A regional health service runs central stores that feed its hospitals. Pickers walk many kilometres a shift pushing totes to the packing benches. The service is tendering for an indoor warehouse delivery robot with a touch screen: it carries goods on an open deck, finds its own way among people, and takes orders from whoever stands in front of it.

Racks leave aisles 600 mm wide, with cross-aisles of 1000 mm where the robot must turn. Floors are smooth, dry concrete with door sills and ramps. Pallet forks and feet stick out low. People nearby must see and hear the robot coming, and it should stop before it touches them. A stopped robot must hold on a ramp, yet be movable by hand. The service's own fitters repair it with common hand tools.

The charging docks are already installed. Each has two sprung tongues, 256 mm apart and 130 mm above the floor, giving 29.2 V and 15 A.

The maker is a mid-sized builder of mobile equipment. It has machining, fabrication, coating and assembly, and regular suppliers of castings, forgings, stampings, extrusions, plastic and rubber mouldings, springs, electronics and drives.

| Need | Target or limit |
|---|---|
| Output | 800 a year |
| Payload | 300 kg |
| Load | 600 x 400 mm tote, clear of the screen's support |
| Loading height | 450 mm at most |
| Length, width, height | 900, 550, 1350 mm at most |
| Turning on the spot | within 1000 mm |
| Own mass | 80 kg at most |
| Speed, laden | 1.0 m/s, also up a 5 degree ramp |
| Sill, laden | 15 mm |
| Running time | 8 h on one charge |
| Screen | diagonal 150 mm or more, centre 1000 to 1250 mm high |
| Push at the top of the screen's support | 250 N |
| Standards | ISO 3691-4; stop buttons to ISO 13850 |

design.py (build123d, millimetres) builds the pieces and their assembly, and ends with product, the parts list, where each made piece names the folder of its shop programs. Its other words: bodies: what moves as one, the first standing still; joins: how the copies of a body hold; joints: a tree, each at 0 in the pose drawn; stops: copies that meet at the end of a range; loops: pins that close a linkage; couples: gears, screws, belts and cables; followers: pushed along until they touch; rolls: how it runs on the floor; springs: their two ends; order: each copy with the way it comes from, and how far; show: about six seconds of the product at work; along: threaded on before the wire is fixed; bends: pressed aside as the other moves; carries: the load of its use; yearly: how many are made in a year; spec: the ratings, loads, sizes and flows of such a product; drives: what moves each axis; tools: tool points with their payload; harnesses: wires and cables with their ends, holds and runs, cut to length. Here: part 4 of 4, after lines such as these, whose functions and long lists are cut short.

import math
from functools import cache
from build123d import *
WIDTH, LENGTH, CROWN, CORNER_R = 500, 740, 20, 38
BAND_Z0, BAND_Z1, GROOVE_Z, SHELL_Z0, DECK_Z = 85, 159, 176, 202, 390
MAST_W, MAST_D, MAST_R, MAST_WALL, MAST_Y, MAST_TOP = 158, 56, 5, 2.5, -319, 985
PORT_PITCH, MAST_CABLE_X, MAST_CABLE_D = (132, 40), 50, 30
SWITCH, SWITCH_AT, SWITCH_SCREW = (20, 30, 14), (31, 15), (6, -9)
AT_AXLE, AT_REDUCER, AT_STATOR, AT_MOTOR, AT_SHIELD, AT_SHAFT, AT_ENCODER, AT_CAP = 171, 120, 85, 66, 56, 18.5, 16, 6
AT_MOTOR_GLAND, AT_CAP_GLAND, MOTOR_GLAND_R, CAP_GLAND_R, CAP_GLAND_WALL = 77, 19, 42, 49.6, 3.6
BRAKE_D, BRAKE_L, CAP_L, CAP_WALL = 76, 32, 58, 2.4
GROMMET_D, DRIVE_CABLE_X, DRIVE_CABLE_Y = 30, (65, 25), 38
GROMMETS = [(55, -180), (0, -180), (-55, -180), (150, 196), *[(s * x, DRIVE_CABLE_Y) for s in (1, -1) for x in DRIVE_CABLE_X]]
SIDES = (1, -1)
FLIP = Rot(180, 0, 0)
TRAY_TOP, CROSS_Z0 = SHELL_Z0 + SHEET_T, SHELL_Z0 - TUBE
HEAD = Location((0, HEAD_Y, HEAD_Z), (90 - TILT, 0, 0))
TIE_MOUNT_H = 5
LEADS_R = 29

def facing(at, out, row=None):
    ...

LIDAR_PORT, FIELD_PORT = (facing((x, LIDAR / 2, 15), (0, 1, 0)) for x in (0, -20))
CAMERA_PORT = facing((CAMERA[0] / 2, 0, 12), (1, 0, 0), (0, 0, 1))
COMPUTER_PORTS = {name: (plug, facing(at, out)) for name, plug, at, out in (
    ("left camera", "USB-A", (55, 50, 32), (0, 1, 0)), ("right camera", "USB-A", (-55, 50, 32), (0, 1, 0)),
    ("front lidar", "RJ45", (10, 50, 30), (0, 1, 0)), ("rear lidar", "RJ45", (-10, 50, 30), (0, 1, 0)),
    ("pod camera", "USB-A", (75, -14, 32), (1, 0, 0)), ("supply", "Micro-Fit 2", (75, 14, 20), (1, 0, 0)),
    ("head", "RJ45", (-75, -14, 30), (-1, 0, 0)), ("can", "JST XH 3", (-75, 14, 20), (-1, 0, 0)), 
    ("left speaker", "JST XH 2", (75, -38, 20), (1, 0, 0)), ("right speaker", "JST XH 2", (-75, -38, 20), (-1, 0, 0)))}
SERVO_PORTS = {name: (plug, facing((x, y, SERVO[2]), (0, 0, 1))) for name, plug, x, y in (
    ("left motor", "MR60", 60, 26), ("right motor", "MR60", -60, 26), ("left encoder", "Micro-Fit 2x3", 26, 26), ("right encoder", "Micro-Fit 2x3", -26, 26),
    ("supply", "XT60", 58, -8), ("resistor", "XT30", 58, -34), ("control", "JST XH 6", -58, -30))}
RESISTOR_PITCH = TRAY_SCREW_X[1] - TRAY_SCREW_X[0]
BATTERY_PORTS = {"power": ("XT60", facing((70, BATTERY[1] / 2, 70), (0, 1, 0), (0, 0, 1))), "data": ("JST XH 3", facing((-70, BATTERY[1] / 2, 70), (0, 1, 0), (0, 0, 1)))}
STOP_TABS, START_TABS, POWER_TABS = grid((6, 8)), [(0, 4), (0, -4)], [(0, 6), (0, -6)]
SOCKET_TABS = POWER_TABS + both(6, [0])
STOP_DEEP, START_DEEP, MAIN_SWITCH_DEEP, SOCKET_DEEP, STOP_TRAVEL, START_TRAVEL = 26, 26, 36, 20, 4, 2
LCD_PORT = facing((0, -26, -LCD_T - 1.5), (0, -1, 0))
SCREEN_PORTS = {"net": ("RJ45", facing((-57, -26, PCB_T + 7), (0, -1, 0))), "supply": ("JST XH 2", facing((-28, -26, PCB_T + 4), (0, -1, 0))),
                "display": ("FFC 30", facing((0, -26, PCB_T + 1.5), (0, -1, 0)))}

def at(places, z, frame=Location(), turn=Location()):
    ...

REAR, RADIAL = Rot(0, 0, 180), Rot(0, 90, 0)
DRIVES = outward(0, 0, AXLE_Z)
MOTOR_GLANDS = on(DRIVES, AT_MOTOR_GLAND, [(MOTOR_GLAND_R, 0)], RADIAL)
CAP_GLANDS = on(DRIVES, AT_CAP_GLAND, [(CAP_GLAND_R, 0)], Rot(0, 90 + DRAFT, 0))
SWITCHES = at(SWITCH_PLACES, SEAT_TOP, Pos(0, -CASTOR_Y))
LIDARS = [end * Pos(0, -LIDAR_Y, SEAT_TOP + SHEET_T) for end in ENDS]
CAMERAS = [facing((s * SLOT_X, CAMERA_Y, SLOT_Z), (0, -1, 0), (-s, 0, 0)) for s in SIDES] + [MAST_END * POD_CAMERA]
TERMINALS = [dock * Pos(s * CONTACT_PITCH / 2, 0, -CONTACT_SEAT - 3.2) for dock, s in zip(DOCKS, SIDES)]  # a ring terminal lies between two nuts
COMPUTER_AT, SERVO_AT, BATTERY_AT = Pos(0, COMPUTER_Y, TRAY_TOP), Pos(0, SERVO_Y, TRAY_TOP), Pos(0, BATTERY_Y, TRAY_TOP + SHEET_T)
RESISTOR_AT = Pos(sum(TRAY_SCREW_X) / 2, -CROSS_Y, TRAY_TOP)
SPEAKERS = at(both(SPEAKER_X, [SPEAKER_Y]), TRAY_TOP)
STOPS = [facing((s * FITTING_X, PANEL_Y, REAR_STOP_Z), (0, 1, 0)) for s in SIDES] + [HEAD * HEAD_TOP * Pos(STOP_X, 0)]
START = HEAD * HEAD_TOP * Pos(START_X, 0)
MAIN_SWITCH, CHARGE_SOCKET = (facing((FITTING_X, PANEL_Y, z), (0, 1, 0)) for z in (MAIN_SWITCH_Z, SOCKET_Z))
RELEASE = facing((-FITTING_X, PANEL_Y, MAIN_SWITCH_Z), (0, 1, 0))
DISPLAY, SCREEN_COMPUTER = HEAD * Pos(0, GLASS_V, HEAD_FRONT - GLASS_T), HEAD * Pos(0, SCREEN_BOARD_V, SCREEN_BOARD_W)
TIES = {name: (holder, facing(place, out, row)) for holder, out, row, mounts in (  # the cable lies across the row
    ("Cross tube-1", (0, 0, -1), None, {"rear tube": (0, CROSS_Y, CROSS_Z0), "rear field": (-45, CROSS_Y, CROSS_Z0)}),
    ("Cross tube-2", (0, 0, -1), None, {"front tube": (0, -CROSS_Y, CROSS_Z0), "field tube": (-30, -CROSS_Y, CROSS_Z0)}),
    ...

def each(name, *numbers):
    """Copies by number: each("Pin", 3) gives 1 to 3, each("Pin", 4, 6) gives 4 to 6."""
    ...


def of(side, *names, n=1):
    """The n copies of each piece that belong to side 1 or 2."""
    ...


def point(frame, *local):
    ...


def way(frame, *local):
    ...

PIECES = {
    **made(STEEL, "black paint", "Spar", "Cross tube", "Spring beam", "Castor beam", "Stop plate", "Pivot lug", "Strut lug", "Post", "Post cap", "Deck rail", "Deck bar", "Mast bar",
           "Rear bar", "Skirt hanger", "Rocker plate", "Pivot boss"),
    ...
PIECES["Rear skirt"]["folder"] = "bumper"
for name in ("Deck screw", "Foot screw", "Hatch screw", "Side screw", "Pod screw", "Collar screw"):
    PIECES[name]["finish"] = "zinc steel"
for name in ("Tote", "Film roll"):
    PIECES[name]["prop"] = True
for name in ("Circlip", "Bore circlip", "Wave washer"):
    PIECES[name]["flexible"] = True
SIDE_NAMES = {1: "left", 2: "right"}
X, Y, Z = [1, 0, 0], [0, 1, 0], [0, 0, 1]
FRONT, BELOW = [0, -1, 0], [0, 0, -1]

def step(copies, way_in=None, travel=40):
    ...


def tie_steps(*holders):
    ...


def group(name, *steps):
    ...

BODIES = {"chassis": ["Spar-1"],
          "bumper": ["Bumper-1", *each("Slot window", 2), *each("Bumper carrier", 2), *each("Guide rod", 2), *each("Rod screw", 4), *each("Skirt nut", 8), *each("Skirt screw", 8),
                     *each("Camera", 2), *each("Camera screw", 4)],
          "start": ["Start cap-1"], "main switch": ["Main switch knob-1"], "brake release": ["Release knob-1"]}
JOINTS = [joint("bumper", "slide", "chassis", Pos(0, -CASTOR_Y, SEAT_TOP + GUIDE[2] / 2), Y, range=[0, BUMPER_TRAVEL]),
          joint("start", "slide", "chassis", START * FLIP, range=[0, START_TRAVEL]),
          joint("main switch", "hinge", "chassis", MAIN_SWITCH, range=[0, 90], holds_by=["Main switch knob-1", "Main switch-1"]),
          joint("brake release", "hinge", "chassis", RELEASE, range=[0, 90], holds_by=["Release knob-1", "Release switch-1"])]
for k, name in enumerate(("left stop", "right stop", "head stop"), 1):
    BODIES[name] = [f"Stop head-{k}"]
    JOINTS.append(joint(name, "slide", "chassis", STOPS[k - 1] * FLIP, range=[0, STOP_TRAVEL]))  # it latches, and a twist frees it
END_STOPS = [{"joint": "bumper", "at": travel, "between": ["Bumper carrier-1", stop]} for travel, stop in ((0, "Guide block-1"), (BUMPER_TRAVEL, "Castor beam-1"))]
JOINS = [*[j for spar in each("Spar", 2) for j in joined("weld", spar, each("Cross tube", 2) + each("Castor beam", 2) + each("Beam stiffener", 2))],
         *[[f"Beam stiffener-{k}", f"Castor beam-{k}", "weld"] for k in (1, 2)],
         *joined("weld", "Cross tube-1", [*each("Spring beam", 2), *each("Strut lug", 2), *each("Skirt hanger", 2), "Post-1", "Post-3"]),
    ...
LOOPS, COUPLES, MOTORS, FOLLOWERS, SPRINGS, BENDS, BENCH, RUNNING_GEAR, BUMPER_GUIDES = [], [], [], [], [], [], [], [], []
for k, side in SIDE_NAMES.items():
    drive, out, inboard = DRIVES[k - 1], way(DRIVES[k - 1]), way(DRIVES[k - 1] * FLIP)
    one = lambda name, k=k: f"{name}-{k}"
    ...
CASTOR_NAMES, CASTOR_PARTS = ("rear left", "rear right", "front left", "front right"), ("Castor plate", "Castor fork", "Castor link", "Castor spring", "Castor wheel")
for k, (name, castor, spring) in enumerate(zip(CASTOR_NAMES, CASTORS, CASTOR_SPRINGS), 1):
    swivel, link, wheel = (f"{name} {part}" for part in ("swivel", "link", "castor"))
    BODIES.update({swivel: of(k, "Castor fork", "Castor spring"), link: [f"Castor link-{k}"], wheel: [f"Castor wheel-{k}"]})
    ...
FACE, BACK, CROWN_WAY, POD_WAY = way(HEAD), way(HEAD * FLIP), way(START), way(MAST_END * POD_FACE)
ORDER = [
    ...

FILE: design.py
    group("mast", step("Mast-1"), *tie_steps("Mast-1"), step("Mast foot-1", BELOW), step(each("Mast screw", 4), BELOW), step("Collar-1", Z, 620), step(each("Collar screw", 2), Y)),
    step("@mast", Z), step(each("Foot screw", 4), Z),  # the cables are drawn up and tied in the mast's open end
    step("@head bracket", Z), step(each("Head bracket screw", 4), Z), step("Camera-3", POD_WAY), step(each("Camera screw", 5, 6), way(CAMERAS[2] * FLIP)),
    group("pod", step("Pod-1"), step("Pod window-1", POD_WAY)), step("@pod", Z, 160), step("Pod screw-1", X), step("Pod screw-2", [-1, 0, 0]),
    group("head", step("Head housing-1"), step(of(3, "Stop body", "Stop head"), CROWN_WAY), step("Stop nut-3", way(START * FLIP), 35),
          step(["Start button-1", "Start cap-1"], CROWN_WAY), step("Start nut-1", way(START * FLIP), 35)),
    step("@head", FACE, 60), step(each("Head washer", 4), FACE), step(each("Head screw", 4), FACE), step("Screen computer-1", FACE), step(each("Screen computer screw", 4), FACE),
    group("screen", step("Bezel-1"), step(each("Bezel insert", 4), BACK), step(["Cover glass-1", "Display-1"], FACE)), step("@screen", FACE), step(each("Bezel screw", 4), BACK, 50),
    group("deck", step("Deck-1"), step("Mat-1", Z)), {"put": ["@deck"], "path": [[0, 0, 20], [0, 120, 0]]}, step(each("Deck screw", 8), Z),
    step("Hatch-1", Y), step(each("Hatch screw", 4), Y), step("Tote-1", Z), step("Film roll-1", Z, 130)]


# ================================================================ Wiring
# Rails:    pack 25.6 V: battery (35 A fuse) > power board > 30 A fuse > relays K1 and K2 > servo drive, in silicone wire that carries 38 A
#           The drive takes 6 A on the level and 24 A laden at full speed up 5 degrees. It is set to draw 27 A at most: rated torque up to 0.95 m/s
#           pack > 5 A fuse > main switch ("Charge socket" harness) > converters and brakes. Switched off, every relay is open, and a charger feeds the battery alone
#           12 V 5 A, power board: computer (feeds lidars by PoE, cameras by USB, loudspeakers); behind 2 A, screen computer, lights, stop loops, the drive's logic and encoders
#           5 V, behind 0.5 A: control board;  charge 29.2 V 15 A, 20 A fuse, silicone wire that carries 28 A: socket, or dock contacts behind relay K3
# Motors:   servo drive, "motor" harnesses;  encoders: servo drive, "encoder" harnesses;  braking energy: "Brake resistor"
# Brakes:   power board, 2 A fuse > relays K4 and K5 > "encoder" harnesses. The release switch opens loop B and feeds them from the pack by a fuse of its own,
#           so that a stopped or dead robot can be pushed away; the controller shuts down with a tenth of the charge left for this
# Sensors:  lidars and cameras: computer, a cable each;  inertial sensor: on the control board;  battery and servo drive: CAN
# Stops:    two loops, 12 V > head stop ("Mast", "Head") > "Rear stops" > both bumper switches > a relay that holds itself, set by the start button > "Lidar fields" > "Link"
#           Loop A feeds K1, K4 and one STO input, loop B K2, K5, the precharge relay K6 and the other: either cuts torque, supply and brake current
#           The lidars' fields, 900 ahead at full speed and 1600 down a slope, stop the robot before it touches; where they are cut back, as at the dock, it creeps at 0.15 m/s and stops within 11 of the bumper's 16
LINK_NETS = ["+12V", "+5V", "GND", "COIL_A", "COIL_B", "ENABLE_A", "ENABLE_B", "DOCK_ON", "LIGHT_L", "DRIVE_SENSE", "DOCK_SENSE", "PACK_SENSE", "BRAKE_OFF", "RELEASE", "BRAKE"]
MAST_NETS = ["HEAD_12V", "GND", "LOOP_12V", "LOOP_A1", "LOOP_12V", "LOOP_B1", "START", "GND"]
CAN_NETS = ["CANH", "CANL", "GND"]
DRIVE_NETS = [*CAN_NETS, "+12V", "COIL_A", "COIL_B"]
ENCODER_NETS = ["+5V", "GND", "CS", "CLK", "MISO", "MOSI"]
SWITCH_NETS = ["AUX", "VAUX", "COIL_A", "UNPLUGGED"]
STOP_NETS, *BUMPER_NETS = ([f"LOOP_{loop}{n + k}" for loop in "AB" for k in (0, 1)] for n in (1, 2, 3))
FIELD_NETS = ["LOOP_A5", "LOOP_A6", "LOOP_B5", "LOOP_B6", "LOOP_A6", "COIL_A", "LOOP_B6", "COIL_B"]
COLOURS = ["red", "orange", "yellow", "green", "blue", "violet", "grey", "white", "brown", "pink", "yellow", "green", "blue", "violet", "grey"]
AMPS = {"+12V": 0.7, "HEAD_12V": 0.7, "RELEASE": 1.3, "BRAKE": 1.3}


def plug(copy, frame, by, port=Location(), **words):
    return {"on": copy, "by": by, "at": point(frame * port), "out": way(frame * port), "row": way(frame * port, 1, 0, 0), **words}


def tags(copy, frame, places, deep, by="solder", **words):
    """The terminals at the back of a panel switch or socket."""
    ends = at(places, -deep - 6, frame, FLIP)
    if len(ends) == 1:
        return plug(copy, ends[0], by, **words)
    return plug(copy, frame * Pos(0, 0, -deep - 6) * FLIP, by, pins={str(n): point(end) for n, end in enumerate(ends, 1)}, **words)


def header(board, ref, **words):
    return {"board": board, "ref": ref, **words}


def computer(port):
    return plug("Computer-1", COMPUTER_AT, *COMPUTER_PORTS[port])


def servo(port, **words):
    return plug("Servo drive-1", SERVO_AT, *SERVO_PORTS[port], **words)


def ties(bundle, *names):
    return {name: {"tie": f"Tie mount-{list(TIES).index(name) + 1}", "at": point(TIES[name][1], 0, 0, TIE_MOUNT_H + bundle / 2 + 0.2), "along": way(TIES[name][1], 0, 1, 0)}
            for name in names}


def gland(copy, frame):
    return {"by": copy, "at": point(frame, 0, 0, 10), "along": way(frame)}


def pins(end, count):
    return [f"{end}.{n}" for n in range(1, count + 1)]


def straight(nets, size, to=None, amps=AMPS):
    """From end a, pin by pin, to end b or to the pins listed."""
    return [[net, a, b, f"{size} {'black' if net.endswith('GND') else colour}", amps.get(net, 0.2)]
            for net, a, b, colour in zip(nets, pins("a", len(nets)), to or pins("b", len(nets)), COLOURS)]


def power_pair(net, size, amps, plus=("a.2", "b.2"), minus=("a.1", "b.1")):
    return [[net, *plus, f"{size} silicone red", amps], ["GND", *minus, f"{size} silicone black", amps]]


def covered(cover, *via):
    return {"via": list(via), "cover": cover}


def harness(name, a, b, *runs, ends={}, after="Battery retainer-1", **words):
    return {"name": name, "after": after, "ends": {"a": a, "b": b, **ends}, "runs": list(runs), **words}


POWER, CONTROL = "Power board-1", "Control board-1"
ETHERNET, USB = ([{"kind": kind, "d": 3.8, "from": "a", "to": "b", "amps": 0.5}] for kind in ("Cat6 slim patch cable", "USB cable"))
HEAD_PAIR = facing((-89, 0, -10), (0, 1, 0))  # the head's buttons are soldered at the bench, and plug in here
HARNESSES = [
    harness("Battery", plug("Battery-1", BATTERY_AT, *BATTERY_PORTS["power"]), header(POWER, "J1"),
            ["a", 220, [90, 338, 272], [122, 305, 254], [168, 250, 224], "power", 72, "main lead", 120, [164, 112, 236], [172, 100, 266], "b"],
            holds=ties(9.2, "power", "main lead"), wires=power_pair("PACK", "AWG12", 29.6)),
    harness("Charge socket", header(POWER, "J4", keyed="blue sleeve"), tags("Charge socket-1", CHARGE_SOCKET, SOCKET_TABS, SOCKET_DEEP),
            ["b", 120, "charge", 77, "charge lead", 115, [119, 118, 234], [126, 101, 262], "a"], ["switch", 130, [140, 275, 268], [116, 255, 222], "charge"],
            ["charge lead", 150, [110, 112, 226], [108, 70, 244], [114, 40, 250], "aux"],
            ends={"switch": tags("Main switch-1", MAIN_SWITCH, POWER_TABS, MAIN_SWITCH_DEEP, "spade 6.3"), "aux": header(POWER, "J8")}, holds=ties(7.8, "charge", "charge lead"),
            wires=power_pair("CHARGE", "AWG14", 15) + [[net, a, b, f"AWG20 {colour}", amps] for net, a, b, colour, amps
                                                       in zip(SWITCH_NETS, pins("aux", 4), [*pins("switch", 2), "b.3", "b.4"], COLOURS, (3.9, 3.9, 0.2, 0.2))]),
    harness("Dock", plug("Contact stud-1", TERMINALS[0] * RADIAL, "ring M4"), header(POWER, "J3", keyed="yellow sleeve"),
            ["a", 140, [45, 360, 124], "tail"], ["minus", 140, [-45, 360, 124], "tail"],
            ["tail", 63, "beam edge", 145, [8, 199, 130], [36, 194, 172], "dock", 245, [135, 196, 183], [*GROMMETS[3], TRAY_TOP], [150, 170, 245], [152, 108, 268], "b"],
            ends={"minus": plug("Contact stud-4", TERMINALS[1] * REAR * RADIAL, "ring M4")}, holds=ties(7.3, "tail", "beam edge", "dock"),
            wires=power_pair("DOCK", "AWG14", 15, ("a.1", "b.2"), ("minus.1", "b.1"))),
    harness("Drive supply", header(POWER, "J2"), servo("supply"), ["a", 180, [165, -36, 272], [80, -70, 276], "b"], wires=power_pair("VDRIVE", "AWG12", 27)),
    harness("Brake resistor", plug("Brake resistor-1", RESISTOR_AT, "lead", facing((7 - RESISTOR_PITCH / 2, 0, 11), (-1, 0, 0)), pitch=5), servo("resistor"),
            ["a", 100, [62, -132, 232], [58, -118, 264], "b"], wires=[["VDRIVE", "a.1", "b.2", "AWG18 silicone red", 3], ["CHOPPER", "a.2", "b.1", "AWG18 silicone white", 3]]),
    harness("Computer supply", header(POWER, "J5"), computer("supply"), ["a", 125, [172, -108, 246], "computer", 140, [112, -255, 218], "b"], holds=ties(3.2, "computer"),
            wires=[["MAIN_12V", "a.1", "b.1", "AWG20 red", 3.1], ["GND", "a.2", "b.2", "AWG20 black", 3.1]]),
    harness("Link", header(POWER, "J6"), header(CONTROL, "J1"), covered("braid", "a", 160, [112, 0, 246], [70, -3, 220], "link", 150, [-62, -3, 220], [-102, 0, 246], "b"),
            holds=ties(7.2, "link"), wires=straight(LINK_NETS, "AWG24", amps={**AMPS, "+12V": 1.4, "GND": 1.2})),
    harness("Computer CAN", header(CONTROL, "J6", keyed="label"), computer("can"), covered("twisted", "a", 135, [-124, -100, 240], "can", 115, [-106, -268, 220], "b"),
            holds=ties(3, "can"), wires=straight(CAN_NETS, "AWG24")),
    harness("Drive control", header(CONTROL, "J7"), servo("control"), covered("twisted", "a", 115, [-108, -66, 252], [-72, -90, 260], "b"), wires=straight(DRIVE_NETS, "AWG24")),
    harness("Battery CAN", header(CONTROL, "J8", keyed="label"), plug("Battery-1", BATTERY_AT, *BATTERY_PORTS["data"]),
            covered("twisted", "a", 140, [-126, 100, 240], "battery", 195, [-115, 295, 250], [-90, 324, 274], "b"), holds=ties(3, "battery"), wires=straight(CAN_NETS, "AWG24")),
    harness("Rear stops", header(CONTROL, "J3"), tags("Stop body-1", STOPS[0], STOP_TABS, STOP_DEEP),
            covered("braid", "a", 140, [-158, 100, 240], "stops", 255, [-140, 275, 280], [-115, 328, 340], "right panel"),
            ["right", 135, [-142, 298, 326], [-115, 334, 350], "right panel", 145, "left panel", 135, [115, 332, 346], [142, 298, 326], "b"],
            ["release", 170, [-150, 290, 290], [-115, 326, 344], "right panel"],
            ends={"right": tags("Stop body-2", STOPS[1], STOP_TABS, STOP_DEEP), "release": tags("Release switch-1", RELEASE, STOP_TABS, MAIN_SWITCH_DEEP)},
            holds={**ties(4.8, "stops", "right panel"), **ties(3.4, "left panel")},
            wires=straight([*STOP_NETS, "RELEASE", "BRAKE"], "AWG24", ["right.1", "b.2", "right.3", "release.2", "release.3", "release.4"])
            + [["LOOP_A", "right.2", "b.1", "AWG24 grey", 0.2], ["LOOP_B", "right.4", "b.3", "AWG24 white", 0.2], ["BRAKED", "b.4", "release.1", "AWG24 brown", 0.2]]),
    harness("Lidar fields", header(CONTROL, "J11"), plug("Lidar-1", LIDARS[0], "JST PH 4", FIELD_PORT),
            covered("braid", "a", 115, [-106, -50, 240], [-98, -85, 218], "fields", 205, [-92, -165, 218], [-52, -180, 224], [-48, -180, TRAY_TOP], [-38, -172, 168], "field tube"),
            ["b", 62, "front field", 122, "field tube"], ["rear", 62, "tail field", 130, [-10, 180, 166], "rear field", 165, "middle field", 125, "field tube"],
            ends={"rear": plug("Lidar-2", LIDARS[1], "JST PH 4", FIELD_PORT)}, holds={**ties(4.2, "fields"), **ties(3, "field tube", "front field", "middle field", "rear field", "tail field")},
            wires=straight(FIELD_NETS, "AWG26", pins("b", 4) + pins("rear", 4))),
    harness("Front lidar", plug("Lidar-1", LIDARS[0], "RJ45", LIDAR_PORT), computer("front lidar"),
            ["a", 42, "lidar", 148, [4, -185, 165], [6, -180, TRAY_TOP], [9, -198, 230], "b"], holds=ties(3.8, "lidar"), cables=ETHERNET),
    harness("Rear lidar", plug("Lidar-2", LIDARS[1], "RJ45", LIDAR_PORT), computer("rear lidar"),
            ["a", 42, "tail lidar", 102, "rear tube", 160, "middle", 122, "front tube", 150, [-4, -172, 170], [-6, -180, TRAY_TOP], [-9, -198, 230], "b"],
            holds=ties(3.8, "tail lidar", "rear tube", "middle", "front tube"), cables=ETHERNET),
    harness("Pod camera", computer("pod camera"), plug("Camera-3", CAMERAS[2], "USB-C", CAMERA_PORT, exit=way(CAMERAS[2], 0, -1, 0), after="Camera-3"),
            ["a", 795, [124, -316, 262], [62, MAST_Y, 345], [MAST_CABLE_X, MAST_Y, DECK_Z], [MAST_CABLE_X, MAST_Y, MAST_TOP - 100], "left mast", 52, "b"], holds=ties(3.8, "left mast"), cables=USB),
    harness("Head network", computer("head"), plug("Screen computer-1", SCREEN_COMPUTER, *SCREEN_PORTS["net"], after="Screen computer-1"),
            ["a", 795, [-124, -316, 262], [-66, MAST_Y - 5, 345], [-MAST_CABLE_X - 3, MAST_Y - 5, DECK_Z], [-MAST_CABLE_X - 3, MAST_Y - 12, MAST_TOP - 100], "right mast", 115,
             [-MAST_CABLE_X, MAST_Y - 12, MAST_TOP], point(HEAD, -57, -68, -34), "b"], holds=ties(3.8, "right mast"), cables=ETHERNET),
    harness("Mast", header(CONTROL, "J2"), plug("Screen computer-1", SCREEN_COMPUTER, *SCREEN_PORTS["supply"], after="Screen computer-1"),
            covered("braid", "a", 140, [-172, -102, 246], "mast", 235, [-178, -235, 250], [-160, -298, 345], "mast foot", 690, [-72, MAST_Y + 8, 360], [-MAST_CABLE_X + 3, MAST_Y + 5, DECK_Z],
                    [-MAST_CABLE_X, MAST_Y + 12, MAST_TOP - 100], "mast top", 115, [-MAST_CABLE_X, MAST_Y + 8, MAST_TOP], point(HEAD, -47, -68, -36), "neck"),
            ["neck", 34, "b"], ["neck", 95, point(HEAD, -50, -26, -5), point(HEAD, -76, -34, -6), "head"],
            ends={"head": plug("Head housing-1", HEAD, "Micro-Fit 2x3", HEAD_PAIR * FLIP, mates="Head.a", after="Screen computer-1")},
            holds={**ties(5.6, "mast", "mast foot", "mast top"), "neck": {"at": point(HEAD, -40, -44, -20), "along": way(HEAD, 0.2, 0.9, 0.4)}},
            wires=straight(MAST_NETS, "AWG24", pins("b", 2) + pins("head", 6))),
    harness("Head", plug("Head housing-1", HEAD, "Micro-Fit 2x3", HEAD_PAIR, mates="Mast.head"), tags("Stop body-3", STOPS[2], STOP_TABS, STOP_DEEP),
            ["a", 70, point(HEAD, -68, 26, -8), "b"], ["a", 165, point(HEAD, -60, 22, -4), point(HEAD, 28, 22, -6), "start"], after="Start nut-1",
            ends={"start": tags("Start button-1", START, START_TABS, START_DEEP)}, wires=straight(MAST_NETS[2:], "AWG24", pins("b", 4) + pins("start", 2))),
    harness("Display", plug("Screen computer-1", SCREEN_COMPUTER, *SCREEN_PORTS["display"]), plug("Display-1", DISPLAY, "FFC 30", LCD_PORT),
            ["a", 110, point(HEAD, 0, -50, -27), point(HEAD, 0, -66, -12), point(HEAD, 0, -50, 3), "b"], after="Screen computer-1",
            cables=[{"kind": "FFC 30-way 0.5 pitch", "from": "a", "to": "b", "amps": 0.3}])]

for (k, side), s in zip(SIDE_NAMES.items(), SIDES):
    drive, name, motor_x, cap_x = DRIVES[k - 1], side.title(), s * AT_MOTOR_GLAND, s * AT_CAP_GLAND
    power_x, signal_x = (s * x for x in DRIVE_CABLE_X)
    rise = [[s * 66, -174, 186], [s * 55, -172, TRAY_TOP]]
    bumper_way = [140, *rise, [36, -156, 218], "cross", 190, [-128, -110, 238]] if s > 0 else [235, *rise, [-75, -155, 224], [-150, -102, 244]]
    HARNESSES += [  # a drive's plugs go on at the bench, once its glands are threaded; they pass the tray's grommets
        harness(f"{name} motor", plug(f"Motor windings-{k}", drive * facing((LEADS_R, 0, AT_MOTOR_GLAND), (1, 0, 0)), "lead", pitch=2), servo(f"{side} motor", fitted_in_place=True),
                ["a", 24, "motor"], covered("braid", "motor", 230, [motor_x, 98, 108], [motor_x, 76, 148], [power_x, 46, 180], [power_x, 43, TRAY_TOP], f"{side} motor",
                                            160, [power_x, 30, 285], [power_x, -22, 288], "b"),
                holds={"motor": gland(f"Motor gland-{k}", MOTOR_GLANDS[k - 1]), **ties(7, f"{side} motor")},
                wires=[[phase, f"a.{n}", f"b.{n}", f"AWG16 silicone {colour}", 20] for n, (phase, colour) in enumerate(zip("UVW", ("yellow", "green", "blue")), 1)]),
        harness(f"{name} encoder", header(f"Encoder board-{k}", "J1"), servo(f"{side} encoder", fitted_in_place=True, after="Battery retainer-1"),
                ["a", 14, "fork", 29, "cap"], ["brake", 62, point(drive, 37, 21, 24), point(drive, 27, 12, 19), "fork"],
                covered("braid", "cap", 230, [cap_x, 102, 108], [cap_x, 78, 150], [signal_x, 47, 180], [signal_x, 44, TRAY_TOP], f"{side} encoder",
                        155, [signal_x, 30, 282], [signal_x, -22, 283], "b"),
                [f"{side} encoder", (135, 190)[k - 1], [signal_x + 12, 36, 258], [90, 26 - 8 * k, 250], "coil"], after=f"Encoder board-{k}",
                ends={"brake": plug(f"Brake body-{k}", drive * Rot(0, 0, 35) * facing((BRAKE_D / 2, 0, AT_SHIELD - 16), (1, 0, 0)), "lead", pitch=1.5),
                      "coil": header(POWER, f"J{k + 8}", keyed="label", fitted_in_place=True, after="Battery retainer-1")},
                holds={"fork": {"at": point(drive, 31, 0, AT_CAP_GLAND), "along": way(drive, 1, 0, 0)}, "cap": gland(f"Encoder gland-{k}", CAP_GLANDS[k - 1]), **ties(4.4, f"{side} encoder")},
                wires=straight(ENCODER_NETS, "AWG26 flex") + [["BRAKE", "brake.1", "coil.1", "AWG26 silicone brown", 0.65], ["GND", "brake.2", "coil.2", "AWG26 silicone white", 0.65]]),
        harness(f"{name} camera", plug(f"Camera-{k}", CAMERAS[k - 1], "USB-C", CAMERA_PORT), computer(f"{side} camera"),
                ["a", 170, [s * 24, -335, 120], [s * 20, -290, 108], f"{side} camera", 175, [s * 48, -186, 150], [s * 55, -184, TRAY_TOP], [s * 55, -200, 231], "b"], holds=ties(3.8, f"{side} camera"), cables=USB),
        harness(f"{name} bumper", plug(f"Bumper switch-{k}", SWITCHES[k - 1], "lead", facing((0, -SWITCH[1] / 2, SWITCH[2] / 2), (0, -1, 0)), pitch=2), header(CONTROL, f"J{k + 3}", keyed="label"),
                covered("braid", "a", 72, [s * 114, -278, 148], f"{side} switch", 100, [s * 106, -202, 154], [s * 128, -182, 178], f"{side} bumper", *bumper_way, "b"),
                holds=ties(4, f"{side} switch", f"{side} bumper", *["cross"][:2 - k]), wires=straight(BUMPER_NETS[k - 1], "AWG24")),
        harness(f"{name} light", header(*((POWER, "J7"), (CONTROL, "J9"))[k - 1]), header(f"Light board-{k}", "J1", keyed="label"), ["a", 90, [s * 205, -40, 244], [s * 220, -10, 244], "b"],
                wires=straight(["+12V", f"LAMP_{name[0]}>GND"], "AWG24")),
        harness(f"{name} speaker", computer(f"{side} speaker"), plug(f"Loudspeaker-{k}", SPEAKERS[k - 1], "solder", facing((0, -34, 16), (0, -1, 0)), pitch=10),
                covered("twisted", "a", 120, [s * 160, -340, 220], "b"), wires=straight(["SPEAKER+", "SPEAKER-"], "AWG24"))]
product = {
    "name": "Warehouse delivery robot with screen",
    "yearly": 800,
    "pieces": PIECES, "bodies": BODIES, "joins": JOINS, "joints": JOINTS, "stops": END_STOPS, "loops": LOOPS, "couples": COUPLES, "followers": FOLLOWERS, "springs": SPRINGS, "bends": BENDS,
    "drives": MOTORS, "harnesses": HARNESSES, "order": ORDER,
    "rolls": {"along": FRONT, "wheels": [["left wheel", "Tyre-1"], ["right wheel", "Tyre-2"],
                                         *[[f"{name} castor", f"Castor wheel-{k}"] for k, name in enumerate(CASTOR_NAMES, 1)]]},
    "tools": [{"on": "Deck-1", "at": [0, 0, DECK_Z], "payload_kg": 300}],
    "carries": [{"on": ["Deck-1"], "newtons": 2950}],
    "show": [{"move": {"start": START_TRAVEL}, "seconds": 0.3}, {"move": {"start": 0}, "seconds": 0.3}, {"light": True, "seconds": 0.4},
             {"move": {"roll": 1200}, "seconds": 2.3}, {"move": {"roll": 1080, **{f"{name} swivel": 180 for name in CASTOR_NAMES}}, "seconds": 0.8},
             {"move": {"roll": 0}, "seconds": 2.1}],
    "spec": {"size": [WIDTH, None, None], "grams": 69000, "volts": 25.6, "watts": 96, "run_hours": 8,
             "loads": [{"on": "Mast-1", "newtons": 250, "way": Y, "at": [0, MAST_Y - MAST_D / 2, MAST_TOP]}]},
}
